Subject: 850 W servo motor with brake for our feed axes

We build small machine tools and need an AC servo motor with a holding brake and a built-in encoder for belt-driven and vertical feed axes. We expect to take 20,000 a year and aim for a works cost of 240 euros each.

It must give 850 W: 5.39 N m continuously at 1,500 rpm, 13.8 N m in peaks, and up to 3,000 rpm. Our amplifiers supply three-phase 200 V, 7.1 A continuous and 17 A peak. The encoder must give 131,072 counts a turn over a serial link on 5 V. With its 90 V DC supply off, the brake must hold at least 10 N m; it is not used for stopping. The belt pulls up to 490 N sideways at the shaft tip, and the shaft also sees 98 N along its axis.

The machine side is fixed. The flange is 130 mm square with a 110 h7 pilot, 6 mm high, and four holes for M8 on a 145 mm circle. The shaft is 19 h6 by 40 mm, its tip 58 mm in front of the mounting face, with a keyway for a 5 x 5 key and an M5 thread in the end. Our cables carry plugs for MS3102 20-15P (power and brake) and 20-29P (encoder), both entering from above.

Behind the mounting face we have 220 mm, and above the shaft axis 130 mm without the plugs. One fitter lifts the motor, so keep it under 11 kg. It works in coolant spray at up to 40 °C: IP67 with the plugs on, insulation class F.

A motor works with its own presses, foundry and winding shop will make it. Its presses free only one finished piece a stroke, and it accepts no casting tool with more than one slide.

**Design reasoning**

**Torque in a 130 mm square**

Three things set the motor's size: 5.39 N m continuous, a 130 mm flange, and 220 mm of depth that must also hold a brake and an encoder. I drive the shaft directly. A smaller motor with a gear would add play and length.

The first choice is the winding. With eight poles, a distributed winding spans about 37 mm from slot to slot, and its end turns would stand some 20 mm out of the stack. Coils wound round single teeth stand out 9.75 mm. The difference at both ends is about 20 mm, which would take the 199 mm body to the limit. So I use twelve teeth, one coil each. They can be needle-wound straight into a one-piece ring, which also suits the cost aim.

Each tooth carries 68 turns of 0.75 mm wire. A phase is two parallel paths of two coils, so 136 turns in series. I estimate 0.83 N m per ampere, still to be tested. The peak then needs 13.8 / 0.83 = 16.6 A of the 17 A available. Tooth saturation is left out and could use up that 0.4 A: a field calculation must settle it before release, or the stack must grow. At 3,000 rpm the line voltage is 0.83 x 314 / √3 = 150 V. A quarter more turns would raise that to 188 V and leave the 200 V amplifier almost nothing to drive current with.

The rotor has sixteen arc magnets in two rows on a 69 mm core. Twelve slots and eight poles cog every 15 degrees, so the rows are staggered by 7.5 and largely cancel it. One rotor sheet does for both rows: its keyway lies 3.75 degrees off a pole, and the second pack is turned over. Glass tape holds the magnets. At 3,000 rpm a 16 g magnet pulls outward with only about 58 N. Over the tape the rotor measures 78.5 mm, in an 80 mm stator bore, so the gap is 0.75 mm.

Stator and rotor each take 94 sheets of 0.5 mm M400-50A, 1.88 million of each a year, which calls for progressive dies. Cutting the rotor sheet from the middle of the stator sheet would save steel, but the presses free one piece a stroke, so each has its own strip. No sheet is ground after punching.

**Gripping the stack**

A die-cast frame was the other candidate. The stack is shrunk in with 0.13 to 0.27 mm of interference. At the tight end the frame's hoop stress approaches 0.27 / 118 x 69,000 = 158 MPa, about the yield of A380. Extruded 6063-T6 yields at about 210 MPa, 170 at the least, and it gives straight fins for the price of a saw cut. The 158 MPa is a mean: the 3.8 mm wall between the fins and the screw holes over the stack see more. Their stress must be calculated before release, and the wall thickened if it yields. The frame goes on at 180 °C, when its bore has grown by about 0.44 mm.

Aluminium grows away from steel as the motor warms, by 0.0014 mm per kelvin across 118 mm. The loosest pair lets go at about 115 °C. I expect the frame to run near 80 °C at rated load, so there is no set screw, but that temperature must be measured.

**Shaft, bearings and the belt**

The front bearing is a 6206, centred 18 mm behind the mounting face. The rear one is a 6204, 123 mm further back. With 490 N at the tip, 76 mm ahead of the front bearing, the rear bearing carries 490 x 76 / 123 = 303 N and the front 793 N. The 98 N and 150 N of preload from the rear bearing's spring also push on the front one. With a 19.5 kN rating the 6206 then lasts about 90,000 hours at 1,500 rpm.

The C45 shaft is weakest at the inner end of the keyway. Taken there as 16 mm round, it sees 490 x 28 / (π x 16³ / 32) = 34 MPa. At the 19 mm shoulder it is 29 MPa. With the brake's 16 N m in torsion, the keyway section reaches 48 MPa combined. A notch factor of 2.5 makes that 120 MPa, against C45's fatigue limit of about 250. The mounting moment, 490 x 58 mm, loads each of two M8 screws by about 140 N.

The front bearing takes the 98 N both ways. A snap ring and a shoulder hold its inner ring, and three M5 screws through the flange pull a retainer against the outer ring, which stands 0.15 mm proud so that it is truly clamped. The rear bearing floats on a wave washer, because frame and shaft expand differently.

**A brake wrapped round a bearing**

The brake must hold without supply, so springs apply it and the 90 V coil releases it. Behind the rear bearing it would have a housing to itself. Instead its 57 mm bore surrounds the bearing's 55 mm boss, so brake and bearing share 12 mm of length.

Six springs give 82 N each. Two faces, friction 0.4 and a 40 mm mean radius make 2 x 0.4 x 495 x 0.040 = 16 N m. With weak springs and a worn disc I expect 12.7 N m at the least.

The 47 mm rear bearing has to pass through the friction disc when the motor is closed. That sets the hub's tooth roots at 48.5 mm. The hub's teeth taper at the rear and the disc's bore is flared, so the disc finds its way on.

The weak point is release. The coil should pull about 1,120 N hot at the new gap of 0.15 mm, but only about 600 N at 0.25 mm, against some 540 N from the strongest springs. So 0.25 mm is the wear limit. A window under a lid lets a fitter gauge the gap, and it takes the one slide in the bracket's die.

**Reading the angle**

A magnetic sensor would sit on a steel shaft 23 mm behind the brake magnet. I use a glass disc of 512 lines, each to be divided by 256, which gives 131,072. The disc is centred under a microscope on the finished shaft, to 0.003 mm, and its wet glue is then cured. At the 18 mm track that is 35 seconds of arc, or three to four counts: the resolution is finer than the accuracy.

**Castings, seals and leads**

Flange, rear bracket, encoder cover and connector pedestal are die-cast A380, machined only on seats, sealing faces and holes. End insulators are moulded in PPS-GF40, and the slots are lined with class F laminate.

O-rings seal both frame joints. Nitrile gaskets seal cover, pedestal, lid and both receptacles, and a lip seal runs on a ground 30 mm track, still to be specified as hardened.

Phase and brake leads rise through one grommet behind the stack, inside the O-ring. The pedestal's gasket would insulate it from the frame, so two serrated washers bridge it to the protective earth. The encoder harness has a loop long enough to draw the cover back and pull the plug.

**Closing it up, and opening it again**

The wound stack goes into the hot frame. The rotor, already carrying flange and bearings, enters from the front. The brake is built into the rear bracket, fed with 90 V so that its disc floats, and slid on while the shaft is rocked. Pedestal, encoder and cover follow.

Renewing the friction disc is workshop work. The 44 mm code disc will not pass the bracket's 30 mm hole, so the encoder comes off first and must be centred and set again. I accept that for a brake that only holds.

**Against the brief**

- Machine faces and plugs: met. 130 mm flange, 110 h7 x 6 pilot, 145 mm circle for M8; 19 h6 x 40 shaft, tip at 58 mm, 5 mm keyway, M5; 20-15P and 20-29P facing up.
- Depth: met, 199 mm of 220. Height above the axis: met, 116 mm of 130.
- Mass: met, 8.9 kg as drawn, 9.6 kg declared, limit 11.
- Belt and axial load: met, by the stresses and bearing life above.
- Rated and peak torque, speed, current: to be tested. The peak current has little in hand.
- Brake torque: 12.7 N m expected at worst, to be tested together with release at the worn gap.
- Encoder: 131,072 counts by calculation; the chips for the division by 256 and the serial link aren't in the model yet, and must be chosen, placed and tested.
- Class F: met in the motor winding's wire, liners and end insulators; the class of leads, sleeves and brake coil is to be confirmed and the temperature rise tested at 40 °C.
- IP67: to be tested, the shaft lip first.
- One piece a stroke, one slide: met; only the bracket's die has a slide.
- 240 euros: not costed. The extruded frame, tooth winding, unground sheets and die-cast ends serve it.

design.py (build123d, millimetres) builds the pieces and their assembly, and ends with product, the parts list, where each made piece names the folder of its shop programs. Its other words: bodies: what moves as one, the first standing still; joins: how the copies of a body hold; joints: a tree, each at 0 in the pose drawn; after: joints that move first; flexible: thin and springy; stops: copies that meet at the end of a range; springs: their two ends; cables: drawn only; order: each copy with the way it comes from, and how far; show: about six seconds of the product at work; stands: false if it is held, hung or bolted down; mounted: what a wall, door or bench holds; yearly: how many are made in a year; spec: the ratings, loads, sizes and flows of such a product; drives: what moves each axis; tools: tool points with their payload; tolerances: datums, sizes and fits that matter, by piece. Part 1 of 3:

FILE: design.py
"""850 W AC servo motor, 130 mm flange, with holding brake and 17-bit optical encoder.

Pieces on the motor's axis are drawn with Z toward the rear, Y up, and X to the right as seen
from behind. A station is a distance behind the mounting face.
"""
import functools
from math import atan2, cos, degrees, hypot, radians, sin, sqrt, tan

from build123d import *


# ---------------------------------------------------------------- outline and stations
SQUARE = 130
HALF = SQUARE / 2
ARM = 39                    # half width of the faces between the notched corners
NOTCH_R = 64                # floor of the notched corners
FLANGE_T = 13
FRAME_LEN = 99
BRACKET_LEN = 39
BODY_LEN = 199
GASKET_T, GASKET_GAP = 1, 0.8
BRACKET_AT = FLANGE_T + FRAME_LEN
BRACKET_END = BRACKET_AT + BRACKET_LEN
COVER_AT = BRACKET_END + GASKET_GAP
COVER_LEN = BODY_LEN - COVER_AT
STOCK = 0.5                 # on the machined faces of die castings
DRAFT, CORE_DRAFT = 1, 2
LEAD_IN, EDGE_BREAK, PILOT_PLAY = 0.5, 0.3, 0.04
PITCH = {2.5: 0.45, 3: 0.5, 4: 0.7, 5: 0.8, 6: 1}                   # ISO 261 coarse
CLEARANCE = {2.5: 2.7, 3: 3.4, 4: 4.5, 5: 5.5, 6: 6.6, 8: 9}
DRILL_POINT = 140

# ---------------------------------------------------------------- front flange
CORNER_R, CORNER_T = 22, 6
MOUNT_PCD, MOUNT_BOSS_D, MOUNT_BOSS_T = 145, 18, 12
PILOT_D, PILOT_H = 110, 6                                            # h7
TIE_PCD, TIE_ANGLE, TIE_CBORE_D, TIE_CBORE_H = 134, 30, 11, 6.5
PAD_CORE_FLOOR, FACE_CORES_MEET = 2.5, 10
PAD_SLOT_R, PAD_SLOT_W, PAD_SLOT_H, PAD_SLOT_ARC = 61.4, 2.6, 8, 44
SEAL_BOSS_D, SCREW_BOSS_D = 48, 12
TIE_THREAD = 16
FACE_PCD, FACE_ANGLE, FACE_CBORE_D, FACE_CBORE_H = 90, 30, 10, 7
POCKETS, POCKET_R0, POCKET_R1, POCKET_DEPTH, POCKET_DRAFT = 12, 26, 47, 3.5, 10
SPOKE_W, FACE_BOSS_D = 3, 18
RING_ID, RING_CORD, RING_GROOVE_W, RING_GROOVE_H = 102, 2.5, 3.1, 2   # for an O-ring 100 x 2.5, stretched 2%
RECESS_D, RECESS_AT, SHAFT_HOLE_D = 47, 1.5, 31
SEAL_D, SEAL_W, SEAL_AT = 42, 5, 3                                   # the seat of the lip seal
SEAL_T = 4.5                                                         # lip seal 30 x 42 x 4.5, sunk in its seat
FRONT_BEARING, FRONT_BEARING_AT = (30, 62, 16), 10                   # 6206
FRONT_BOSS_D, FRONT_SHOULDER_D, FLANGE_FLOOR = 70, 56, 2
RETAINER_AT = FRONT_BEARING_AT + FRONT_BEARING[2]
RETAINER_T, RETAINER_OD, RETAINER_ID, RETAINER_LOBE_R = 5, 74, 55, 7.5
BEARING_NIP = 0.15                                                   # the outer ring stands proud, to be clamped
FRONT_BOSS_END = RETAINER_AT - BEARING_NIP
BORE_D = 118                                                         # frame bore H7
SPIGOT_D, SPIGOT_H, SPIGOT_ID = BORE_D - 0.07, 6, 111                # f7
JOINT_ORING, JOINT_GROOVE_D, JOINT_GROOVE = (114, 2), 114.9, (1.5, 4.2)

# ---------------------------------------------------------------- frame
FIN_AT, FIN_T, FIN_ROOT_R, FIN_DEPTH = (0, 5.5, 11, 17, 23.5, 30.5), 2, 62.8, 8
EDGE_FIN_T, SHALLOW = 2.2, 1.8
TOP_GROOVES = ((29, 32.3), (34.1, 36.8))
RIB_PITCH, RIB_DEPTH, WALL_RIBS, NOTCH_RIBS = 1.6, 0.4, 8, 9
LEAD_SLOT_W, LEAD_SLOT_L, LEAD_SLOT_R, LEAD_SLOT_AT = 17, 12, 3.5, 98
EARTH_X, EARTH_AT = 4, 76.5
STOP_D, STOP_END, STOP_RAMP = 116.8, 103, 2                          # the stator's shoulder
LABEL_W, LABEL_L, LABEL_R, LABEL_T, LABEL_AT = 25, 37, 1, 0.1, 37

# ---------------------------------------------------------------- stator
SLOTS, SHEET_T, SHEETS, STACK_AT = 12, 0.5, 94, 44
STACK_LEN = SHEETS * SHEET_T
STACK_END = STACK_AT + STACK_LEN
# Shrink fit in the frame's H7 bore, as blanked: the frame drops over the pack at 180 C.
SHRINK, STATOR_BAND = 0.22, (-0.055, 0.05)
STATOR_OD, STATOR_ID = BORE_D + SHRINK, 80
TOOTH_W, TIP_BACK, SLOT_FLOOR, SLOT_OPENING = 10, 41.5, 52, 3
WELD_GROOVE_D, WELDS = 3, 6
NOTCH_W, NOTCH_FLOOR = 4, 57.5                                       # clocks the pack in the winder and in the shrinking fixture
PEG_R, PEG_ANGLES, PEG_HOLE_D, PEG_D, PEG_H = 55, (30, 150, 210, 330), 2.5, 2.3, 3
# Needle winding: 68 turns of 0.75 mm wire a tooth are 30 mm2 of copper, 38% of half a slot and 53% of a coil side.
# The 1.8 mm needle passes the 3 mm opening, and a lane stays free between the finished coils.
NEEDLE_LANE, COIL_BUILD = 2.2, 6.5
PAPER_T, PAPER_PLAY, PAPER_BEND, WEDGE_LAP = 0.25, 0.02, 0.25, 3.2   # liner and wedge overlap: 3.7 mm of creepage at the slot's mouth
PAPER_OUT = 2.25                                                     # past each end of the stack: 2.5 mm of creepage
CAP_R, CAP_WALL, INSULATOR_OD, INSULATOR_FILLET = 1, 1.5, 113.6, 0.5
CAP_T = PAPER_OUT + CAP_R
INNER_CHEEK, OUTER_CHEEK = (1.25, 18.4, 8.5), (1.8, 10)              # thick, wide, high; thick, high

# ---------------------------------------------------------------- rotor
POLES, STAGGER = 8, 7.5
CORE_OD, CORE_SEAT_D, CORE_ID = 69, 34.04, 34                        # two interlocked packs, pressed on as punched; the key clocks them
CORE_BAND = (-0.05, 0.02)                                            # of the punched bore
LOCK_PCD, LOCK_ANGLE, LOCK_D, LOCK_H, LOCK_GRIP, LOCK_HOLE_D = 52, 22.5, 3, 0.25, 0.02, 3.5
MAGNET_CROWN, MAGNET_EDGE, MAGNET_ARC, GLUE_LINE = 4.5, 1.5, 42, 0.03
NUB_W, NUB_H, WRAP_T = 1.5, 0.8, 0.25
BALANCE_OD, BALANCE_ID, BALANCE_T = 68, 33.96, 4
BALANCE_PCD, BALANCE_HOLE_D, BALANCE_HOLES = 53, 5, 12
CORE_KEY, HUB_KEY = (6, 6, 45, 3.5), (8, 7, 18, 4)                   # DIN 6885 A: wide, high, long, depth of the seat
KEY_PLAY, KEY_HEADROOM = 0.02, 0.4

# ---------------------------------------------------------------- shaft
SHAFT_TIP, END_D, END_LEN, END_FILLET = -58, 19, 40, 1               # h6
COLLAR_D, COLLAR_END, COLLAR_RAMP = 28, -12, 4
KEYWAY_W, KEYWAY_H, KEYWAY_L, KEYWAY_ANGLE = 5, 3, 28, 12            # for a DIN 6885 key 5 x 5
END_THREAD, CENTRE_D = 12, {5: 6, 4: 5}                              # DIN 332 centres at the tapped holes
SHOULDER_D, NECK_D, HUB_SEAT_D, TAIL_D, STUB_D = 38, 33, 25, 15, 10
BEARING_TIGHT, HUB_TIGHT, SLIP = 0.01, 0.035, 0.02                   # k5, r6 and g6 seats
RELIEF_W, RELIEF_H, SHORT_RELIEF = 2, 0.25, 1.2
FRONT_CIRCLIP, HUB_CIRCLIP = (28.6, 1.5, 1.6), (23.9, 1.2, 1.3)      # DIN 471: groove, ring, width

# ---------------------------------------------------------------- brake
BRAKE_OD, BRAKE_ID, BRAKE_LEN, BRAKE_BACK = 106, 57, 24, 146
BRAKE_SEAT_D, BRAKE_SEAT_L, BRAKE_SEAT_PLAY = 104, 6, 0.18
BRAKE_AT = BRAKE_BACK - BRAKE_LEN
COIL_R0, COIL_R1, COIL_DEPTH, COIL_CORNER = 34.5, 44.2, 19.5, 1
BRAKE_PCD, SPACER_ANGLE, BRAKE_FIX_PCD, BRAKE_FIX_ANGLE, BRAKE_THREAD = 97, 30, 95, 45, 8.5
AIR_GAP, ARMATURE_T, DISC_T, PLATE_T = 0.15, 4.8, 5, 2.8             # ground from 5 and 3 mm strip; the gap holds to 0.03
ARMATURE_AT = BRAKE_AT - AIR_GAP - ARMATURE_T
DISC_AT = ARMATURE_AT - DISC_T
PLATE_AT = DISC_AT - PLATE_T
ARMATURE_OD, PLATE_OD, PLATE_ID = 105, 108, 56
DISC_OD, LINING_ID, LINING_H = 89, 72, 0.4
SPACER_D, SPACER_ID, SPACER_L, GUIDE_PLAY = 7, 4.2, AIR_GAP + ARMATURE_T + DISC_T, 0.2
SPRINGS, SPRING_OD, SPRING_WIRE, SPRING_COILS, SPRING_FREE = 6, 6.5, 1.2, 8, 19.3
SPRING_POCKET_D, SPRING_POCKET_H = 6.8, 14.5
SPRING_FITTED = SPRING_POCKET_H + AIR_GAP
# the leads leave the coil by a slot that is open to the pole face, and run forward inside the brake's outline
LEAD_R, LEAD_HOLE_D, LEAD_WAY_W, LEAD_WAY_H = 49, 5, 3, 9
BUSH_ID, BUSH_GRIP, BUSH_IN, BUSH_AT, BUSH_PLAY = 3.2, 0.1, 3, PLATE_AT - 0.5, 0.4
HUB_TEETH, HUB_ROOT_D, HUB_TIP_D, HUB_LEN, HUB_AT = 16, 48.5, 53.5, 22, 99
TOOTH_ROOT_W, TOOTH_TIP_W, TOOTH_PLAY = 5.8, 3.6, 0.1
HUB_NOSE, HUB_NOSE_L, DISC_FLARE = 1.1, 3, 1                         # lead-ins of 2.1 all round; the released disc floats by 1 at most

# ---------------------------------------------------------------- rear bracket
JOINT_PLATE_T, DRUM_D, LUG_LEN, LUG_EDGE, LUG_R = 3, 119.6, 26, 24, 3
DRUM_FIN_R, DRUM_FIN_T, DRUM_FIN_DRAFT, FIN_FILLET = 64.3, 3, 0.8, 0.8
DRUM_FINS = (-36.5, *[-y for y in FIN_AT[:0:-1]], *FIN_AT[:5])
PAD_W, LID_SCREW_X, LID_SCREWS_AT, LID_THREAD = 42, 16, (117, 146), 6.5
LID_AT, LID_T, LID_R = BRACKET_AT + 0.3, 2, 3
LID_GASKET_WINDOW, LID_GASKET_HOLE_D = (28, 18), 3.2
EAR_PCD, EAR_ANGLE, EAR_D, EAR_BOSS_D, EAR_THREAD = 117, 58, 11, 10, 10
WINDOW_W, WINDOW_L, WINDOW_AT = 34, 22, 131.5
FILL_CORE_D, FILL_CORE_AT, FILL_CORE_FLOOR = 5.5, (-24.8, 58.5), 4
LUG_CORE_W, LUG_CORE_L, LUG_CORE_END = 7, 10.5, 19
EAR_CORE_D, EAR_CORE_H = 2.8, 8
REAR_BEARING, REAR_BEARING_AT, WAVE_GAP = (20, 47, 14), 134, 1.5     # 6204
REAR_BOSS_D, SEAT_PAD_D, REGISTER_H = 55, 85, 4
PLATFORM_D, PLATFORM_H, REGISTER_D = 80, 2.5, 30
PLATFORM_AT = BRACKET_END + PLATFORM_H

# ---------------------------------------------------------------- encoder cover
COVER_FLANGE_D, COVER_FLANGE_T, COVER_D, COVER_WALL = 112, 3.2, 85, 3
COVER_FINS, COVER_FIN_X, COVER_FIN_T = (-17.4, -8.7, 0, 8.7, 17.4), 48.5, 3.6
COVER_RIBS, COVER_RIB_R, COVER_RIB_T = (22.5, 28.4, 34), 45, 2.8
TOWER_W, TOWER_END, TOWER_ROOF, TOWER_BLEND = 41, 197.5, 6, 4

# ---------------------------------------------------------------- receptacles (MS3102, shell size 20) and pedestal
POWER_AT, SIGNAL_AT = 79.5, 177
MS_SQUARE, MS_FLANGE_T, MS_HOLES, MS_THREAD_D, MS_PITCH = 38.1, 3.2, 29.36, 31.75, 25.4 / 18
MS_FRONT, MS_BORE, MS_WELL, MS_REAR_D, MS_REAR, MS_CUP = 19, 27, 15, 28, 10.5, 5
MS_PANEL_D, MS_COLLAR_D, MS_COLLAR_H = 29, 32.6, 0.8
POWER_PIN_R, SIGNAL_PIN_R = 7.2, (4.4, 9.3)
POWER_KEY, SIGNAL_KEY = 0, -90                                       # angles of the shells' polarising keys
PEDESTAL_W, PEDESTAL_H, PEDESTAL_DRAFT, PEDESTAL_WALL, PEDESTAL_ROOF = PAD_W, 27.2, 2, 2.5, 3.5
PEDESTAL_BOSS_D = 7
FOOT_T, FOOT_END = 3.7, 110 - POWER_AT                               # the foot covers the lead slot, and ends short of the frame's end
DUCT_W, DUCT_H, EARTH_WINDOW_W = 19.5, 1.9, 16.5
BOND_WASHER_D, BOND_WASHER_PLAY = 6, 0.4
WASHER_T, SEAL_WASHER_D, EARTH_WASHER_T = 1, {3: 6.4, 5: 9}, 0.5

# ---------------------------------------------------------------- encoder
BASE_D, BASE_T, BASE_HOLE_D, BASE_SPIGOT_H = 72, 4, 21, 2
BASE_PCD, BASE_ANGLE = 64, 90
SHROUD_ID, SHROUD_OD, SHROUD_H, SHROUD_GAP = 47, 52.5, 16, 9
POST_PCD, POST_ANGLE, POST_D, POST_THREAD = 56, 60, 6.5, 6
DOWEL_ANGLES, DOWEL_POST_D, DOWEL_D, DOWEL_L, DOWEL_HOLE_D = (0, 240), 5, 2, 8, 2.05
DOWEL_DEPTH, DOWEL_DRILL, DOWEL_DRILLED = 5, 1.9, 6.2                # reamed, and drilled to the point
TRACK_R, LAMP_BOSS_D, LAMP_BOSS_H = 18, 12, 8
LAMP_WAY_W, LAMP_WAY_FLOOR, LAMP_WAY_END = 4.6, 2, 31
HOLDER_D, HOLDER_PLAY, HOLDER_H, HOLDER_FLOOR, HOLDER_SUNK, HOLDER_NOSE = 9, 0.1, 2.5, 1, 2, (4.2, 6)
LAMP_RIM_D, LAMP_RIM_T, LAMP_CAN_D, LAMP_H, LAMP_TAB, LAMP_TAB_ANGLE = 5.4, 0.4, 4.7, 6.5, 1, 45     # TO-46
LAMP_LEAD_D, LAMP_LEAD_PITCH, LAMP_LEAD_L, LAMP_LEAD_HOLE_D = 0.45, 2.54, 1.8, 1
HOLDER_AT = PLATFORM_AT + LAMP_BOSS_H - HOLDER_SUNK
CENTRING_ROOM = 0.2                                                  # in the disc's bore, to set its tracks true to the shaft
CODE_HUB_AT, CODE_DISC_AT, CODE_DISC_D, CODE_DISC_T = 162, 169, 44, 1
CODE_HUB_D, CODE_FLANGE_D, CODE_FLANGE_T, CODE_CAP_T = 14, 24, 2, 2.5
SHAFT_END, STUB_THREAD = CODE_DISC_AT - 0.5, 9
BOARD_AT, BOARD_D, BOARD_T, BOARD_HOLE_D = 173, 64, 1.6, 10
SOCKET_Y, SOCKET_PINS, SOCKET_PITCH, SOCKET_H = 21, 5, 2, 6          # JST PH
SENSOR_L, SENSOR_W, SENSOR_T = 5, 5, 1.7
LAMP_PADS_Y, LAMP_PADS_X = -28.5, LAMP_LEAD_PITCH / 2


# ================================================================ helpers
def polar(r, angle):
    return r * cos(radians(angle)), r * sin(radians(angle))


def bolt_circle(pcd, count, start):
    return [polar(pcd / 2, start + k * 360 / count) for k in range(count)]


def turned(point, angle):
    return polar(hypot(*point), degrees(atan2(point[1], point[0])) + angle)


def slope(angle):
    return tan(radians(angle))


def tap_drill(size):
    return round(size - PITCH[size], 2)


def drill_depth(size, thread):
    """To the drill's point: three pitches of full diameter below the thread."""
    return round(thread + 3 * PITCH[size] + tap_drill(size) / 2 / slope(DRILL_POINT / 2), 1)


def half_section(points):
    """A half section (r, z) in the XZ plane, for a revolve about Z."""
    with BuildSketch(Plane.XZ) as section:
        Polygon(*points, align=None)
    return section.sketch


@functools.cache
def blind_hole(d, length, drill, depth):
    """From z = 0 downward: drilled to a depth, then tapped or reamed to d over a length."""
    core = drill / 2
    with BuildPart() as hole:
        revolve(half_section([(0, 0), (d / 2, 0), (d / 2, -length), (core, -length),
                              (core, core / slope(DRILL_POINT / 2) - depth), (0, -depth)]), Axis.Z)
    return hole.part


def tapped_hole(size, thread):
    return blind_hole(size, thread, tap_drill(size), drill_depth(size, thread))


@functools.cache
def cored_hole(d, mouth, floor):
    """What a tapered core pin forms: d across at z = mouth."""
    with BuildPart() as hole:
        revolve(half_section([(0, mouth), (d / 2, mouth), (d / 2 - abs(mouth - floor) * slope(CORE_DRAFT), floor), (0, floor)]), Axis.Z)
    return hole.part


def blended(outline, radius):
    """The outline with a fillet in each of its inside corners."""
    with BuildSketch() as grown:
        add(outline)
        offset(amount=radius)
        offset(amount=-radius)
    return grown.sketch


def notched_square(z):
    """The outline that flange, frame and bracket share."""
    with BuildSketch(Plane.XY.offset(z)) as outline:
        Rectangle(SQUARE, 2 * ARM)
        Rectangle(2 * ARM, SQUARE)
        Circle(NOTCH_R)
        fillet(outline.vertices(), 1.2)
    return outline.sketch


def joint_spigot(face, way):
    """Spigot with its O-ring groove, from the joint face to its end."""
    r, floor = SPIGOT_D / 2, JOINT_GROOVE_D / 2
    steps = [(r, 0), (r, JOINT_GROOVE[0]), (floor, JOINT_GROOVE[0]), (floor, JOINT_GROOVE[1]), (r, JOINT_GROOVE[1]),
             (r, SPIGOT_H - LEAD_IN), (r - LEAD_IN, SPIGOT_H)]
    return [(x, face + way * z) for x, z in steps]


TIE_HOLES = bolt_circle(TIE_PCD, 4, TIE_ANGLE)
MOUNT_HOLES = bolt_circle(MOUNT_PCD, 4, 45)
FACE_HOLES = bolt_circle(FACE_PCD, 3, FACE_ANGLE)
EAR_HOLES = bolt_circle(EAR_PCD, 4, EAR_ANGLE)
SPACER_HOLES = bolt_circle(BRAKE_PCD, 3, SPACER_ANGLE)
BRAKE_FIX_HOLES = bolt_circle(BRAKE_FIX_PCD, 4, BRAKE_FIX_ANGLE)
SPRING_HOLES = bolt_circle(BRAKE_PCD, SPRINGS, 0)
BASE_HOLES = bolt_circle(BASE_PCD, 3, BASE_ANGLE)
POST_HOLES = bolt_circle(POST_PCD, 3, POST_ANGLE)
DOWEL_HOLES = [polar(POST_PCD / 2, angle) for angle in DOWEL_ANGLES]
MS_CORNERS = [(x * MS_HOLES / 2, y * MS_HOLES / 2) for x, y in ((-1, -1), (1, -1), (1, 1), (-1, 1))]
LID_HOLES = [(x * LID_SCREW_X, at) for at in LID_SCREWS_AT for x in (-1, 1)]


# ================================================================ front flange
@functools.cache
def flange_casting():
    """Die casting, parted at the mounting face."""
    with BuildPart() as casting:
        # mounting plate, joint pad and bolt bosses
        with BuildSketch(Plane.XY.offset(-STOCK)):
            RectangleRounded(SQUARE, SQUARE, CORNER_R)
        extrude(amount=CORNER_T + STOCK, taper=DRAFT)
        extrude(notched_square(-STOCK), amount=FLANGE_T + 2 * STOCK, taper=DRAFT)
        with BuildSketch(mode=Mode.PRIVATE) as bosses:
            Circle(NOTCH_R - 0.3)
            with Locations(*MOUNT_HOLES):
                Circle(MOUNT_BOSS_D / 2 + MOUNT_BOSS_T * slope(CORE_DRAFT))
        extrude(blended(bosses.sketch, FIN_FILLET), amount=MOUNT_BOSS_T, taper=CORE_DRAFT)
        with Locations(*[(x, y, CORNER_T - STOCK) for x, y in TIE_HOLES]):
            Cone(TIE_CBORE_D / 2 + 1.3, TIE_CBORE_D / 2 - 0.5, 3.5, align=(Align.CENTER, Align.CENTER, Align.MIN))   # keeps the counterbore shut
        # pilot and spigot
        pilot, spigot, end = PILOT_D / 2 + STOCK, BORE_D / 2 + STOCK, FLANGE_T + SPIGOT_H + STOCK
        revolve(half_section([(0, -PILOT_H - STOCK), (pilot, -PILOT_H - STOCK), (pilot + 0.2, -STOCK), (spigot + 0.2, -STOCK),
                              (spigot + 0.2, FLANGE_T + STOCK), (spigot, end), (0, end)]), Axis.Z)
        # hollow rear side
        inner = SPIGOT_ID / 2
        with BuildSketch(Plane.XZ) as hollow:
            Polygon((0, FLANGE_FLOOR), (inner - (end - FLANGE_FLOOR) * slope(1.5), FLANGE_FLOOR), (inner, end), (0, end), align=None)
            fillet(hollow.vertices().group_by(Axis.Y)[0].sort_by(Axis.X)[-1], 2)
        revolve(axis=Axis.Z, mode=Mode.SUBTRACT)
        # bearing boss, screw bosses and ribs
        top = FRONT_BOSS_END + STOCK
        rise = top - FLANGE_FLOOR
        with Locations((0, 0, FLANGE_FLOOR)):
            Cone(FRONT_BOSS_D / 2 + rise * slope(DRAFT), FRONT_BOSS_D / 2, rise, align=(Align.CENTER, Align.CENTER, Align.MIN))
            with Locations(*FACE_HOLES):
                Cone(SCREW_BOSS_D / 2 + rise * slope(CORE_DRAFT), SCREW_BOSS_D / 2, rise, align=(Align.CENTER, Align.CENTER, Align.MIN))
        with BuildSketch(Plane.XY.offset(FLANGE_FLOOR)):
            with PolarLocations(FACE_PCD / 2, 6, FACE_ANGLE):
                Rectangle(24, 4)
        extrude(amount=FLANGE_T - FLANGE_FLOOR, taper=CORE_DRAFT)
        # cored steps for bearing, seal and front recess
        seat, shoulder, seal, hole, recess = (d / 2 - STOCK for d in (FRONT_BEARING[1], FRONT_SHOULDER_D, SEAL_D, SHAFT_HOLE_D, RECESS_D))
        revolve(half_section([(0, top), (seat, top), (seat - 0.5, FRONT_BEARING_AT + STOCK), (shoulder, FRONT_BEARING_AT + STOCK),
                              (shoulder - 0.4, SEAL_AT + STOCK), (SEAL_BOSS_D / 2 + 0.3, SEAL_AT + STOCK), (SEAL_BOSS_D / 2, SEAL_AT + SEAL_W + STOCK),
                              (seal, SEAL_AT + SEAL_W + STOCK), (seal - 0.25, SEAL_AT + STOCK),
                              (hole, SEAL_AT + STOCK), (hole - 0.15, RECESS_AT - STOCK), (recess - 0.4, RECESS_AT - STOCK),
                              (recess, -PILOT_H - STOCK), (0, -PILOT_H - STOCK)]), Axis.Z, mode=Mode.SUBTRACT)
        # cored screw holes, and blind cores that keep the joint pad's wall even
        with Locations(*TIE_HOLES):
            add(cored_hole(TIE_CBORE_D - 2 * STOCK, -STOCK, TIE_CBORE_H - STOCK), mode=Mode.SUBTRACT)
            add(cored_hole(CLEARANCE[6] - 2 * STOCK, FLANGE_T + STOCK, TIE_CBORE_H - STOCK), mode=Mode.SUBTRACT)
        with Locations(*MOUNT_HOLES):
            add(cored_hole(CLEARANCE[8] - 2 * STOCK, MOUNT_BOSS_T, -STOCK), mode=Mode.SUBTRACT)
        with BuildSketch(Plane.XY.offset(FLANGE_T + STOCK)):
            x, y = TIE_HOLES[0]
            with PolarLocations(0, 4):
                with Locations((x - (LUG_CORE_L - LUG_CORE_W) / 2, -y)):
                    SlotOverall(LUG_CORE_L, LUG_CORE_W)
        extrude(amount=PAD_CORE_FLOOR - FLANGE_T - STOCK, taper=CORE_DRAFT, mode=Mode.SUBTRACT)
        with Locations(*bolt_circle(2 * PAD_SLOT_R, 4, 45)):
            add(cored_hole(PAD_SLOT_W, FLANGE_T + STOCK, FLANGE_T + STOCK - PAD_SLOT_H), mode=Mode.SUBTRACT)
        with Locations(*FACE_HOLES):
            seat = FACE_CBORE_H - PILOT_H - STOCK
            add(cored_hole(FACE_CBORE_D - 2 * STOCK, -PILOT_H - STOCK, seat), mode=Mode.SUBTRACT)
            for mouth in (seat, top):
                add(cored_hole(CLEARANCE[5] - 2 * STOCK, mouth, FACE_CORES_MEET), mode=Mode.SUBTRACT)
        with BuildSketch(Plane.XY.offset(FLANGE_T + STOCK)):
            with BuildLine(mode=Mode.PRIVATE):
                arc = CenterArc((0, 0), PAD_SLOT_R, -PAD_SLOT_ARC / 2, PAD_SLOT_ARC)
            with PolarLocations(0, 4):
                SlotArc(arc, PAD_SLOT_W)
        extrude(amount=-PAD_SLOT_H, taper=CORE_DRAFT, mode=Mode.SUBTRACT)
        # twelve pockets between the spokes of the pilot
        with BuildSketch(Plane.XY.offset(-PILOT_H - STOCK)) as pockets:
            Circle(POCKET_R1)
            Circle(POCKET_R0, mode=Mode.SUBTRACT)
            with PolarLocations((POCKET_R0 + POCKET_R1) / 2, POCKETS):
                Rectangle(POCKET_R1, SPOKE_W, mode=Mode.SUBTRACT)
            with Locations(*FACE_HOLES):
                Circle(FACE_BOSS_D / 2, mode=Mode.SUBTRACT)
            fillet(pockets.vertices(), 2.5)
        extrude(amount=POCKET_DEPTH + STOCK, taper=POCKET_DRAFT, mode=Mode.SUBTRACT)
        floors = casting.faces().filter_by(Plane.XY).filter_by_position(Axis.Z, POCKET_DEPTH - PILOT_H - 0.01, POCKET_DEPTH - PILOT_H + 0.01)
        fillet(floors.edges(), 1.5)
    return casting.part


def flange_bore():
    """Bearing seat, seal seat and shaft hole, from the rear."""
    seat, shoulder, seal, hole = (d / 2 for d in (FRONT_BEARING[1], FRONT_SHOULDER_D, SEAL_D, SHAFT_HOLE_D))
    step = SEAL_AT + SEAL_W
    return [(seat + LEAD_IN, FRONT_BOSS_END), (seat, FRONT_BOSS_END - LEAD_IN), (seat, FRONT_BEARING_AT), (shoulder, FRONT_BEARING_AT), (shoulder, step),
            (seal + LEAD_IN, step), (seal, step - LEAD_IN), (seal, SEAL_AT), (hole, SEAL_AT), (hole, RECESS_AT)]


def make_front_flange():
    far, edge = SQUARE, EDGE_BREAK
    with BuildPart() as flange:
        add(flange_casting())
        # mounting face and pilot
        revolve(half_section([(0, -PILOT_H), (PILOT_D / 2 - edge, -PILOT_H), (PILOT_D / 2, edge - PILOT_H), (PILOT_D / 2, 0), (far, 0), (far, -far), (0, -far)]),
                Axis.Z, mode=Mode.SUBTRACT)
        # joint face, spigot and the ends of the bosses
        end = FLANGE_T + SPIGOT_H
        revolve(half_section([(far, FLANGE_T), *joint_spigot(FLANGE_T, 1), (SPIGOT_ID / 2 - 1, end), (SPIGOT_ID / 2 - 1, FRONT_BOSS_END), (0, FRONT_BOSS_END), (0, far), (far, far)]),
                Axis.Z, mode=Mode.SUBTRACT)
        revolve(half_section([(0, FRONT_BOSS_END), *flange_bore(), (RECESS_D / 2, RECESS_AT), (RECESS_D / 2, edge - PILOT_H), (RECESS_D / 2 + edge, -PILOT_H), (0, -PILOT_H)]),
                Axis.Z, mode=Mode.SUBTRACT)
        # groove for the face ring
        with BuildSketch(Plane.XY.offset(-PILOT_H)):
            Circle(RING_ID / 2 + RING_GROOVE_W)
            Circle(RING_ID / 2, mode=Mode.SUBTRACT)
        extrude(amount=RING_GROOVE_H, mode=Mode.SUBTRACT)
        # holes
        with Locations(Plane.XY.reverse()):
            with Locations(*[(x, -y) for x, y in MOUNT_HOLES]):
                Hole(CLEARANCE[8] / 2, FLANGE_T)
            with Locations(*[(x, -y) for x, y in TIE_HOLES]):
                CounterBoreHole(CLEARANCE[6] / 2, TIE_CBORE_D / 2, TIE_CBORE_H, FLANGE_T)
            with Locations(*[(x, -y, PILOT_H) for x, y in FACE_HOLES]):
                CounterBoreHole(CLEARANCE[5] / 2, FACE_CBORE_D / 2, FACE_CBORE_H, PILOT_H + FRONT_BOSS_END)
    return flange.part


def rounded_outline(corners, z=0):
    """A face from corners (x, y, radius)."""
    with BuildSketch(Plane.XY.offset(z)) as outline:
        Polygon(*[c[:2] for c in corners], align=None)
        for x, y, radius in corners:
            if radius:
                fillet(outline.vertices().sort_by_distance((x, y, 0))[0], radius)
    return outline.sketch


def box_corners(half_width, start, stop, radius):
    return [(-half_width, start, radius), (half_width, start, radius), (half_width, stop, radius), (-half_width, stop, radius)]


RETAINER_CORNERS = [corner for k in range(3) for corner in (
    (*polar(FACE_PCD / 2 + RETAINER_LOBE_R / sin(radians(45)), FACE_ANGLE + 120 * k), RETAINER_LOBE_R),
    (*polar(RETAINER_OD / 2 / cos(radians(15)), FACE_ANGLE + 120 * k + 60), RETAINER_OD / 2))]


def make_bearing_retainer():
    with BuildPart() as retainer:
        extrude(rounded_outline(RETAINER_CORNERS), amount=RETAINER_T)
        Hole(RETAINER_ID / 2)
        with Locations(*FACE_HOLES):
            Hole(5 / 2)
    return retainer.part


# ================================================================ frame
def frame_outline():
    """Corners of the extruded section, anticlockwise: four finned sides and four ribbed corners."""
    def gaps_between(fins):
        edges = [-ARM + EDGE_FIN_T, *[y + way * FIN_T / 2 for y in fins for way in (-1, 1)], ARM - EDGE_FIN_T]
        return list(zip(edges[::2], edges[1::2]))

    def side(gaps):
        points = [(HALF - 0.4, -ARM), (HALF, -ARM + 0.4)]
        for y0, y1 in gaps:
            over_screw = y0 > FIN_AT[4]
            root = [HALF - SHALLOW if over_screw else max(sqrt(FIN_ROOT_R ** 2 - y * y), HALF - FIN_DEPTH) for y in (y0, y1)]
            points += [(HALF, y0 - 0.4), (HALF - 0.4, y0), (root[0] + 0.4, y0), (root[0], y0 + 0.4),
                       (root[1], y1 - 0.4), (root[1] + 0.4, y1), (HALF - 0.4, y1), (HALF, y1 + 0.4)]
        return points + [(HALF, ARM - 0.4), (HALF - 0.4, ARM)]

    wall = []
    for k in range(1, WALL_RIBS + 1):
        x = HALF - k * RIB_PITCH
        wall += [(x + 0.5, ARM), (x, ARM - RIB_DEPTH), (x - 0.5, ARM)]
    floor, step = [], degrees(RIB_PITCH / NOTCH_R)
    for k in range(NOTCH_RIBS):
        angle = 45 + (k - NOTCH_RIBS // 2) * step
        floor += [polar(NOTCH_R, angle - step * 0.3), polar(NOTCH_R - RIB_DEPTH, angle), polar(NOTCH_R, angle + step * 0.3)]
    wall.append((sqrt(NOTCH_R ** 2 - ARM ** 2), ARM))
    corner = wall + floor + [(y, x) for x, y in reversed(wall)]
    finned = gaps_between(sorted({way * y for y in FIN_AT for way in (-1, 1)}))
    top = [(-b, -a) for a, b in reversed(TOP_GROOVES)] + list(TOP_GROOVES)
    # the underside is finned like the flanks
    return [turned(p, 90 * k) for k, gaps in enumerate((finned, top, finned, finned)) for p in side(gaps) + corner]


PEDESTAL_HOLES = [(x, POWER_AT + z) for x, z in MS_CORNERS]


def frame_bore():
    """Corners (r, z) from the front: lead-in, the stator's seat, its shoulder, the rear spigot's seat, lead-in."""
    r, stop, seat_end, stop_end = BORE_D / 2, STOP_D / 2, STACK_END - FLANGE_T, STOP_END - FLANGE_T
    return [(r + LEAD_IN, 0), (r, 2 * LEAD_IN), (r, seat_end), (stop, seat_end), (stop, stop_end), (r, stop_end + STOP_RAMP),
            (r, FRAME_LEN - 2 * LEAD_IN), (r + LEAD_IN, FRAME_LEN)]


def make_frame():
    hole = tapped_hole(6, TIE_THREAD)
    top = Plane(origin=(0, HALF, -FLANGE_T), x_dir=(-1, 0, 0), z_dir=(0, 1, 0))
    with BuildPart() as frame:
        with BuildSketch():
            Polygon(*frame_outline(), align=None)
        extrude(amount=FRAME_LEN)
        revolve(half_section([(0, 0), *frame_bore(), (0, FRAME_LEN)]), Axis.Z, mode=Mode.SUBTRACT)
        with Locations(*[Pos(x, y, FRAME_LEN) for x, y in TIE_HOLES], *[Pos(x, y) * Rot(180, 0, 0) for x, y in TIE_HOLES]):
            add(hole, mode=Mode.SUBTRACT)
        # lead slot, pedestal screws and earth screw
        with BuildSketch(top):
            with Locations((0, LEAD_SLOT_AT)):
                RectangleRounded(LEAD_SLOT_W, LEAD_SLOT_L, LEAD_SLOT_R)
            with Locations(*PEDESTAL_HOLES):
                Circle(3 / 2)
            with Locations((-EARTH_X, EARTH_AT)):
                Circle(4 / 2)
        extrude(amount=-12, mode=Mode.SUBTRACT)
    return frame.part


def make_lead_grommet():
    """Lines the slot for the phase and brake leads."""
    with BuildPart() as grommet:
        with BuildSketch():
            RectangleRounded(LEAD_SLOT_W + 0.2, LEAD_SLOT_L + 0.2, LEAD_SLOT_R + 0.1)
        extrude(amount=-7.5)
        with BuildSketch():
            RectangleRounded(LEAD_SLOT_W + 2, LEAD_SLOT_L + 2, LEAD_SLOT_R + 1)
        extrude(amount=0.5)
        with BuildSketch():
            RectangleRounded(LEAD_SLOT_W - 2, LEAD_SLOT_L - 2, LEAD_SLOT_R - 1)
        extrude(amount=8, both=True, mode=Mode.SUBTRACT)
    return grommet.part


def make_label():
    with BuildPart() as label:
        with BuildSketch():
            RectangleRounded(LABEL_W, LABEL_L, LABEL_R)
        extrude(amount=LABEL_T)
    return label.part


# ================================================================ stator
def slot_outline():
    """Corners (x, y, radius) of the slot that lies half a pitch from the tooth on +X."""
    half = 180 / SLOTS
    lip = lambda x: x * slope(half) - SLOT_OPENING / 2 / cos(radians(half))
    mouth = STATOR_ID / 2 - 3
    flank = [(mouth, lip(mouth), 0.5), (TIP_BACK, lip(TIP_BACK), 0.3), (TIP_BACK, TOOTH_W / 2, 0.3), (SLOT_FLOOR, TOOTH_W / 2, 0.3)]
    other = [(*turned((x, -y), 2 * half), r) for x, y, r in reversed(flank)]
    return flank + [(SLOT_FLOOR, SLOT_FLOOR * slope(half), 2)] + other


WELD_GROOVES = bolt_circle(STATOR_OD, WELDS, 0)
PEG_HOLES = [polar(PEG_R, angle) for angle in PEG_ANGLES]
STATOR_NOTCH = [(x * NOTCH_W / 2, y, 0.3) for x, y in ((-1, NOTCH_FLOOR), (1, NOTCH_FLOOR), (1, STATOR_OD / 2 + 0.8), (-1, STATOR_OD / 2 + 0.8))]


def make_stator_lamination():
    slot, notch = rounded_outline(slot_outline()), rounded_outline(STATOR_NOTCH)
    with BuildPart() as lamination:
        with BuildSketch():
            Circle(STATOR_OD / 2)
            Circle(STATOR_ID / 2, mode=Mode.SUBTRACT)
            with PolarLocations(0, SLOTS):
                add(slot, mode=Mode.SUBTRACT)
            with Locations(*WELD_GROOVES):
                Circle(WELD_GROOVE_D / 2, mode=Mode.SUBTRACT)
            with Locations(*PEG_HOLES):
                Circle(PEG_HOLE_D / 2, mode=Mode.SUBTRACT)
            add(notch, mode=Mode.SUBTRACT)
        extrude(amount=SHEET_T)
    return lamination.part


HALF_SLOT = 180 / SLOTS
PAPER_LEN = STACK_LEN + 2 * PAPER_OUT
PAPER_LAYER = PAPER_PLAY + PAPER_T
LIP_END = TIP_BACK * slope(HALF_SLOT) - SLOT_OPENING / 2 / cos(radians(HALF_SLOT))


def beside_slot(x, distance):
    """The y at which a line runs, at that distance from the middle of the slot."""
    return x * slope(HALF_SLOT) - distance / cos(radians(HALF_SLOT))


def liner_folds():
    """Corners (x, y, radius) of the paper's middle line, in a slot on +X: over tooth tip, flank and floor."""
    inset, fold = PAPER_PLAY + PAPER_T / 2, PAPER_BEND + PAPER_T / 2
    tip, flank, floor = TIP_BACK + inset, TOOTH_W / 2 + inset, SLOT_FLOOR - inset
    side = [(*turned((x, y), -HALF_SLOT), r) for x, y, r in ((tip, LIP_END, 0), (tip, flank, fold), (floor, flank, fold))]
    return [*side, (floor / cos(radians(HALF_SLOT)), 0, 2), *[(x, -y, r) for x, y, r in reversed(side)]]


def wedge_folds():
    """The same for the wedge: its wings lap the liner's lips and shut the slot, its legs part the two phases."""
    inset, fold = PAPER_PLAY + PAPER_T / 2, PAPER_BEND + PAPER_T / 2
    wing, leg = TIP_BACK + PAPER_LAYER + inset, NEEDLE_LANE / 2 - inset
    crown = (SLOT_FLOOR - PAPER_LAYER) / cos(radians(HALF_SLOT)) - 1.5 * PAPER_T
    side = [(*turned((wing, LIP_END - WEDGE_LAP), -HALF_SLOT), 0), (*turned((wing, beside_slot(wing, leg)), -HALF_SLOT), fold), (crown, -leg, 1.5 * fold)]
    return [*side, *[(x, -y, r) for x, y, r in reversed(side)]]


def make_folded_paper(folds):
    with BuildPart() as paper:
        with BuildSketch():
            with BuildLine():
                FilletPolyline(*[fold[:2] for fold in folds], radius=[fold[2] for fold in folds[1:-1]])
            trace(line_width=PAPER_T)
        extrude(amount=PAPER_LEN)
    return paper.part


def make_slot_liner():
    return make_folded_paper(liner_folds())


def make_slot_wedge():
    return make_folded_paper(wedge_folds())


@functools.cache
def cap_pockets():
    """What the mould cores out under the caps."""
    with BuildPart() as pockets:
        with BuildSketch():
            with PolarLocations((TIP_BACK + SLOT_FLOOR) / 2, SLOTS):
                RectangleRounded(SLOT_FLOOR - TIP_BACK - 1, TOOTH_W - 2 * CAP_WALL, 0.8)
        extrude(amount=CAP_T - CAP_WALL, taper=CORE_DRAFT)
        fillet(pockets.edges().group_by(Axis.Z)[-1], INSULATOR_FILLET)
    return pockets.part


def make_end_insulator():
    """Covers an end face of the stack, z = 0, and carries the end turns."""
    (inner_t, inner_w, inner_h), (outer_t, outer_h) = INNER_CHEEK, OUTER_CHEEK
    with BuildPart(mode=Mode.PRIVATE) as tooth:
        # cap over the tooth's end, rounded for the wire, and the cheek on its tip
        with BuildSketch(Plane.YZ.offset(TIP_BACK - inner_t / 2)) as cap:
            Trapezoid(TOOTH_W, CAP_T, 90 - DRAFT, align=(Align.CENTER, Align.MIN))
            fillet(cap.vertices().group_by(Axis.Y)[-1], CAP_R)
        extrude(amount=SLOT_FLOOR - TIP_BACK + (inner_t + outer_t) / 2)
        with BuildSketch():
            with Locations((TIP_BACK - inner_t / 2, 0)):
                Rectangle(inner_t, inner_w)
        extrude(amount=inner_h, taper=0.6 * DRAFT)
    with BuildPart() as insulator:
        # flange on the yoke, and the outer cheek
        with BuildSketch():
            Circle(INSULATOR_OD / 2)
            RegularPolygon(SLOT_FLOOR + outer_t / 2, SLOTS, major_radius=False, rotation=HALF_SLOT, mode=Mode.SUBTRACT)
        extrude(amount=CAP_WALL)
        for reach, way, mode in ((SLOT_FLOOR + outer_t, 1, Mode.ADD), (SLOT_FLOOR, -1, Mode.SUBTRACT)):
            with BuildSketch():
                RegularPolygon(reach, SLOTS, major_radius=False, rotation=HALF_SLOT)
            extrude(amount=outer_h, taper=way * DRAFT, mode=mode)
        fillet(insulator.edges().filter_by(GeomType.LINE).filter_by_position(Axis.Z, CAP_WALL - 0.01, CAP_WALL + 0.01), INSULATOR_FILLET)
        with PolarLocations(0, SLOTS):
            add(tooth.part)
        add(cap_pockets(), mode=Mode.SUBTRACT)
        with BuildSketch():
            with Locations(*PEG_HOLES):
                Circle(PEG_D / 2)
        extrude(amount=-PEG_H, taper=2 * CORE_DRAFT)
    return insulator.part


COIL_X0, COIL_X1 = TIP_BACK + 2 * PAPER_LAYER + PAPER_PLAY, SLOT_FLOOR - PAPER_LAYER - PAPER_BEND / 2
COIL_Y = TOOTH_W / 2 + PAPER_LAYER + PAPER_PLAY


def coil_build(x):
    """How thick the layers lie: as far as the needle's lane, and no more than the outer cheek holds."""
    return min(beside_slot(x, NEEDLE_LANE / 2) - COIL_Y, COIL_BUILD)


def make_coil():
    """The turns round one tooth; the middle of the stack is z = 0."""
    full = COIL_X0 + (COIL_BUILD - coil_build(COIL_X0)) / slope(HALF_SLOT)
    with BuildPart() as coil:
        for x in (COIL_X0, full, COIL_X1):
            with BuildSketch(Plane.YZ.offset(x)):
                RectangleRounded(2 * (COIL_Y + coil_build(x)), STACK_LEN + 2 * (CAP_T + coil_build(x)), CAP_R + coil_build(x))
        loft(ruled=True)
        with BuildSketch(Plane.YZ.offset(COIL_X0)):
            RectangleRounded(2 * COIL_Y, STACK_LEN + 2 * CAP_T, CAP_R)
        extrude(amount=COIL_X1 - COIL_X0, mode=Mode.SUBTRACT)
    return coil.part


# ================================================================ rotor
def shaft_profile(stock=0.0):
    """Corners (r, z) from the tip to the rear end; stock stays on the ground seats."""
    end, seat, core, hub, rear, stub = (d / 2 + stock for d in (
        END_D, FRONT_BEARING[0] + BEARING_TIGHT, CORE_SEAT_D, HUB_SEAT_D + HUB_TIGHT, REAR_BEARING[0] + BEARING_TIGHT, STUB_D - SLIP))
    collar, shoulder, c = COLLAR_D / 2, SHAFT_TIP + END_LEN, LEAD_IN
    core_at, core_end, rear_end = STACK_AT - BALANCE_T, STACK_END + BALANCE_T + 1, REAR_BEARING_AT + REAR_BEARING[2] + 1
    return [(END_D / 2 - 1, SHAFT_TIP), (end, SHAFT_TIP + 1 + stock), (end, shoulder), (collar - c, shoulder), (collar, shoulder + c), (collar, COLLAR_END),
            (seat, COLLAR_END + COLLAR_RAMP), (seat, RETAINER_AT), (SHOULDER_D / 2 - c, RETAINER_AT), (SHOULDER_D / 2, RETAINER_AT + c),
            (SHOULDER_D / 2, core_at), (core, core_at), (core, core_end - 1), (NECK_D / 2, core_end),
            (NECK_D / 2, HUB_AT), (hub, HUB_AT), (hub, REAR_BEARING_AT - c - stock), (hub - stock - c, REAR_BEARING_AT), (rear, REAR_BEARING_AT),
            (rear, rear_end - 1), (rear - stock - c, rear_end), (TAIL_D / 2, rear_end), (TAIL_D / 2, CODE_HUB_AT), (stub, CODE_HUB_AT),
            (stub, SHAFT_END - c - stock), (stub - stock - c, SHAFT_END)]


# grooves (from, to, diameter): snap rings, then grinding reliefs at the shoulders
SHAFT_GROOVES = [(FRONT_BEARING_AT - FRONT_CIRCLIP[2], FRONT_BEARING_AT, FRONT_CIRCLIP[0]),
                 (HUB_AT + HUB_LEN, HUB_AT + HUB_LEN + HUB_CIRCLIP[2], HUB_CIRCLIP[0]),
                 (RETAINER_AT - RELIEF_W, RETAINER_AT, FRONT_BEARING[0] - 2 * RELIEF_H),
                 (STACK_AT - BALANCE_T, STACK_AT - BALANCE_T + SHORT_RELIEF, CORE_ID - 2 * RELIEF_H),
                 (HUB_AT, HUB_AT + SHORT_RELIEF, HUB_SEAT_D - 2 * RELIEF_H),
                 (REAR_BEARING_AT, REAR_BEARING_AT + RELIEF_W, REAR_BEARING[0] - 2 * RELIEF_H),
                 (CODE_HUB_AT, CODE_HUB_AT + SHORT_RELIEF, STUB_D - 2 * RELIEF_H)]
# key seats on +X (from, to, width, floor)
CORE_KEY_AT, HUB_KEY_AT = STACK_AT + STACK_LEN / 2, HUB_AT + HUB_LEN / 2
KEY_SEATS = [(SHAFT_TIP - KEYWAY_W, SHAFT_TIP + KEYWAY_L, KEYWAY_W, END_D / 2 - KEYWAY_H),
             *[(middle - length / 2, middle + length / 2, width, d / 2 - depth)
               for middle, d, (width, _, length, depth) in ((CORE_KEY_AT, CORE_ID, CORE_KEY), (HUB_KEY_AT, HUB_SEAT_D, HUB_KEY))]]


def make_shaft():
    front_hole, rear_hole = tapped_hole(5, END_THREAD), tapped_hole(4, STUB_THREAD)
    with BuildPart() as shaft:
        with BuildSketch(Plane.XZ) as section:
            Polygon((0, SHAFT_TIP), *shaft_profile(), (0, SHAFT_END), align=None)
            fillet(section.vertices().sort_by_distance((END_D / 2, SHAFT_TIP + END_LEN, 0))[0], END_FILLET)
            for start, stop, d in SHAFT_GROOVES:
                with Locations((d / 2, start)):
                    Rectangle(3, stop - start, align=(Align.MIN, Align.MIN), mode=Mode.SUBTRACT)
        revolve(axis=Axis.Z)
        for start, stop, width, floor in KEY_SEATS:
            with BuildSketch(Plane.YZ.offset(floor)):
                with Locations((0, (start + stop) / 2)):
                    SlotOverall(stop - start, width, rotation=90)
            extrude(amount=width, mode=Mode.SUBTRACT)
        with Locations(Pos(0, 0, SHAFT_TIP) * Rot(180, 0, 0)):
            add(front_hole, mode=Mode.SUBTRACT)
            CounterSinkHole(5 / 2, CENTRE_D[5] / 2, 1.5, 60)
        with Locations((0, 0, SHAFT_END)):
            add(rear_hole, mode=Mode.SUBTRACT)
            CounterSinkHole(4 / 2, CENTRE_D[4] / 2, 1.5, 60)
    return shaft.part


def keyway_outline(bore, key):
    """Corners (x, y, radius) of a hub's keyway on +X."""
    wide, high, _, depth = key
    out, width = bore / 2 + high - depth + KEY_HEADROOM, wide + KEY_PLAY
    return [(bore / 2 - 3, -width / 2, 0.3), (out, -width / 2, 0.3), (out, width / 2, 0.3), (bore / 2 - 3, width / 2, 0.3)]


POLE_ANGLES = [STAGGER / 2 + k * 360 / POLES for k in range(POLES)]
NUB_ANGLES = [angle + 180 / POLES for angle in POLE_ANGLES]

LOCKS, LOCK_HOLES = bolt_circle(LOCK_PCD, 4, LOCK_ANGLE), bolt_circle(LOCK_PCD, 4, -LOCK_ANGLE)


def rotor_rim():
    with BuildSketch() as rim:
        Circle(CORE_OD / 2)
        with PolarLocations(CORE_OD / 2, POLES, NUB_ANGLES[0]):
            RectangleRounded(2 * NUB_H, NUB_W, 0.3)
    return rim.sketch


def make_rotor_lamination():
    """Its poles stand half the stagger off the keyway: turned over, a pack makes the second row."""
    rim, keyway = rotor_rim(), rounded_outline(keyway_outline(CORE_ID, CORE_KEY))
    foot = (Align.CENTER, Align.CENTER, Align.MIN)
    with BuildPart() as lamination:
        with BuildSketch():
            add(rim)
            Circle(CORE_ID / 2, mode=Mode.SUBTRACT)
            add(keyway, mode=Mode.SUBTRACT)
            # where the two packs meet, each one's last pegs stand in these holes of the other
            with Locations(*LOCK_HOLES):
                Circle(LOCK_HOLE_D / 2, mode=Mode.SUBTRACT)
        extrude(amount=SHEET_T)
        # interlocks: four half-sheared pegs, pressed into the pits of the next sheet
        with Locations(*LOCKS):
            Cylinder(LOCK_D / 2, LOCK_H, align=foot, mode=Mode.SUBTRACT)
            with Locations((0, 0, SHEET_T)):
                Cylinder((LOCK_D + LOCK_GRIP) / 2, LOCK_H, align=foot)
    return lamination.part


def make_magnet():
    r, half = CORE_OD / 2, MAGNET_ARC / 2
    seat = r + GLUE_LINE
    with BuildPart() as magnet:
        with BuildSketch():
            with BuildLine():
                ThreePointArc(polar(seat, -half), (seat, 0), polar(seat, half))
                Line(polar(seat, half), polar(r + MAGNET_EDGE, half))
                ThreePointArc(polar(r + MAGNET_EDGE, half), (r + MAGNET_CROWN, 0), polar(r + MAGNET_EDGE, -half))
                Line(polar(r + MAGNET_EDGE, -half), polar(seat, -half))
            make_face()
        extrude(amount=STACK_LEN / 2 - 0.1)
    return magnet.part


def make_ring(outer, inner, length, edge=0.0):
    """A plain ring or tube on z = 0."""
    with BuildPart() as ring:
        with BuildSketch():
            Circle(outer / 2)
            Circle(inner / 2, mode=Mode.SUBTRACT)
        extrude(amount=length)
        if edge:
            chamfer(ring.edges().filter_by(GeomType.CIRCLE), edge)
    return ring.part


def make_magnet_wrap():
    inner = CORE_OD + 2 * MAGNET_CROWN
    return make_ring(inner + 2 * WRAP_T, inner, STACK_LEN)


BALANCE_HOLES_AT = bolt_circle(BALANCE_PCD, BALANCE_HOLES, 0)


def make_balance_ring():
    with BuildPart() as ring:
        Cylinder(BALANCE_OD / 2, BALANCE_T, align=(Align.CENTER, Align.CENTER, Align.MIN))
        Hole(BALANCE_ID / 2)
        chamfer(ring.edges().filter_by(GeomType.CIRCLE).group_by(SortBy.RADIUS)[0].sort_by(Axis.Z)[0], LEAD_IN)
        with Locations(*BALANCE_HOLES_AT):
            Hole(BALANCE_HOLE_D / 2)
    return ring.part


def make_key(width, height, length):
    with BuildPart() as key:
        with BuildSketch(Plane.YZ):
            SlotOverall(length, width, rotation=90)
        extrude(amount=height)
    return key.part


# ================================================================ brake
def groove_section(start, stop, play=0.0):
    """The coil's groove between two depths below the pole faces."""
    inner, outer = COIL_R0 + play, COIL_R1 - play
    with BuildSketch(Plane.XZ) as section:
        Polygon((inner, start), (outer, start), (outer, stop), (inner, stop), align=None)
        fillet(section.vertices().group_by(Axis.Y)[-1], COIL_CORNER)
    return section.sketch


def brake_rim():
    """Corners (r, z) of the rim, from the pole face to the register at the back."""
    r, seat, step, c = BRAKE_OD / 2, (BRAKE_SEAT_D - BRAKE_SEAT_PLAY) / 2, BRAKE_LEN - BRAKE_SEAT_L, LEAD_IN
    return [(r - c, 0), (r, c), (r, step), (seat, step), (seat, BRAKE_LEN - c), (seat - c, BRAKE_LEN)]


def make_brake_body():
    """Pole faces at z = 0."""
    hole = tapped_hole(4, BRAKE_THREAD)
    with BuildPart() as body:
        r, c = BRAKE_ID / 2, LEAD_IN
        revolve(half_section([*brake_rim(), (r + c, BRAKE_LEN), (r, BRAKE_LEN - c), (r, c), (r + c, 0)]), Axis.Z)
        revolve(groove_section(0, COIL_DEPTH), Axis.Z, mode=Mode.SUBTRACT)
        with Locations(*[Pos(x, y) * Rot(180, 0, 0) for x, y in SPACER_HOLES], *[Pos(x, y, BRAKE_LEN) for x, y in BRAKE_FIX_HOLES]):
            add(hole, mode=Mode.SUBTRACT)
        with BuildSketch():
            with Locations(*SPRING_HOLES):
                Circle(SPRING_POCKET_D / 2)
        extrude(amount=SPRING_POCKET_H, mode=Mode.SUBTRACT)
        # hole for the lead bush, and the slot from it to the coil's groove
        with BuildSketch():
            with Locations((0, LEAD_R)):
                Circle(LEAD_HOLE_D / 2)
                Rectangle(LEAD_WAY_W, LEAD_R - (COIL_R0 + COIL_R1) / 2, align=(Align.CENTER, Align.MAX))
        extrude(amount=LEAD_WAY_H, mode=Mode.SUBTRACT)
    return body.part


def make_brake_coil():
    with BuildPart() as coil:
        revolve(groove_section(1, COIL_DEPTH - 0.05, 0.05), Axis.Z)
    return coil.part


def make_lead_bush():
    """Carries the coil's leads forward, past armature, disc and plate."""
    return make_ring(LEAD_HOLE_D + BUSH_GRIP, BUSH_ID, BRAKE_AT + BUSH_IN - BUSH_AT)


NOTCH_L = 10                # runs out past the rim


def make_brake_armature():
    with BuildPart() as armature:
        with BuildSketch():
            Circle(ARMATURE_OD / 2)
            Circle(PLATE_ID / 2, mode=Mode.SUBTRACT)
            # three notches slide on the spacers, the fourth clears the lead bush
            with PolarLocations((BRAKE_PCD + NOTCH_L) / 2, 3, SPACER_ANGLE):
                SlotCenterToCenter(NOTCH_L, SPACER_D + GUIDE_PLAY, mode=Mode.SUBTRACT)
            with Locations((0, LEAD_R + NOTCH_L / 2)):
                SlotCenterToCenter(NOTCH_L, SPACER_D, rotation=90, mode=Mode.SUBTRACT)
        extrude(amount=ARMATURE_T)
    return armature.part


def make_brake_plate():
    with BuildPart() as plate:
        with BuildSketch():
            Circle(PLATE_OD / 2)
            Circle(PLATE_ID / 2, mode=Mode.SUBTRACT)
            with Locations((0, LEAD_R + NOTCH_L / 2)):
                SlotCenterToCenter(NOTCH_L, LEAD_HOLE_D + BUSH_PLAY, rotation=90, mode=Mode.SUBTRACT)
        extrude(amount=PLATE_T)
        with Locations(*SPACER_HOLES):
            Hole(CLEARANCE[4] / 2)
    return plate.part


def make_brake_spacer():
    return make_ring(SPACER_D, SPACER_ID, SPACER_L)


def make_brake_spring():
    return make_ring(SPRING_OD, SPRING_OD - 2 * SPRING_WIRE, SPRING_FITTED)


def hub_teeth(play=0.0, z=0):
    with BuildSketch(Plane.XY.offset(z)) as teeth:
        Circle(HUB_ROOT_D / 2 + play)
        with PolarLocations(0, HUB_TEETH):
            root, tip = HUB_ROOT_D / 2 - 0.5 + min(play, 0), HUB_TIP_D / 2 + play
            Polygon((root, -TOOTH_ROOT_W / 2 - play), (tip, -TOOTH_TIP_W / 2 - play), (tip, TOOTH_TIP_W / 2 + play), (root, TOOTH_ROOT_W / 2 + play), align=None)
        fillet(teeth.vertices(), 0.6)
    return teeth.sketch


@functools.cache
def hub_blank():
    """The teeth taper toward the rear, to find their way into the disc."""
    with BuildPart() as blank:
        extrude(hub_teeth(), amount=HUB_LEN - HUB_NOSE_L)
        loft([hub_teeth(0, HUB_LEN - HUB_NOSE_L), hub_teeth(-HUB_NOSE, HUB_LEN)], ruled=True)
    return blank.part


def make_brake_hub():
    blank = hub_blank()
    with BuildPart() as hub:
        add(blank)
        with Locations(Rot(180, 0, 0)):
            CounterSinkHole(HUB_SEAT_D / 2, HUB_SEAT_D / 2 + LEAD_IN, HUB_LEN, 90)
        extrude(rounded_outline(keyway_outline(HUB_SEAT_D, HUB_KEY)), amount=HUB_LEN, mode=Mode.SUBTRACT)
    return hub.part


def make_friction_disc():
    with BuildPart() as disc:
        Cylinder(DISC_OD / 2, DISC_T, align=(Align.CENTER, Align.CENTER, Align.MIN))
        # it bears on a ring at its rim only
        with Locations((0, 0, 0), (0, 0, DISC_T)):
            Cylinder(LINING_ID / 2, 2 * LINING_H, mode=Mode.SUBTRACT)
        # toothed bore, flared toward the hub
        loft([hub_teeth(TOOTH_PLAY + DISC_FLARE, LINING_H), hub_teeth(TOOTH_PLAY, LINING_H + DISC_FLARE), hub_teeth(TOOTH_PLAY, DISC_T)], ruled=True, mode=Mode.SUBTRACT)
    return disc.part


# ================================================================ rear bracket
BRACKET_FLOOR = BRAKE_BACK - BRACKET_AT
REAR_SEAT, REAR_SEAT_END = REAR_BEARING_AT - BRACKET_AT - 1, REAR_BEARING_AT + REAR_BEARING[2] + WAVE_GAP - BRACKET_AT
BRACKET_TOP = Plane(origin=(0, HALF, -BRACKET_AT), x_dir=(-1, 0, 0), z_dir=(0, 1, 0))


@functools.cache
def bracket_window():
    """What the top slide forms: the window through which the brake's air gap is gauged."""
    with BuildPart() as window:
        with BuildSketch(BRACKET_TOP.offset(2 * STOCK)):
            with Locations((0, WINDOW_AT)):
                RectangleRounded(WINDOW_W, WINDOW_L, 3)
        extrude(amount=-20, taper=3)
    return window.part


@functools.cache
def bracket_room():
    """What the core forms: the room for the brake, with the rear bearing's boss in its middle."""
    mouth, top, floor, step = -SPIGOT_H - STOCK, BRACKET_LEN + PLATFORM_H + STOCK, BRACKET_FLOOR - STOCK, BRACKET_FLOOR - REGISTER_H
    wall, boss = SPIGOT_ID / 2, REAR_BOSS_D / 2
    register, seat, hole = (d / 2 - STOCK for d in (BRAKE_SEAT_D, REAR_BEARING[1], REGISTER_D))
    with BuildPart() as room:
        revolve(half_section([(0, mouth), (wall, mouth), (wall - (step - mouth) * slope(1.5), step - 1.5), (register, step - 1), (register - 0.2, floor),
                              (SEAT_PAD_D / 2 + 1, floor), (SEAT_PAD_D / 2, floor + 2), (boss + 1.5, floor + 2), (boss + 0.5, floor + 1), (boss, REAR_SEAT), (seat, REAR_SEAT),
                              (seat - 0.6, REAR_SEAT_END - STOCK), (hole, REAR_SEAT_END - STOCK), (hole - 0.25, top), (0, top)]), Axis.Z)
    return room.part
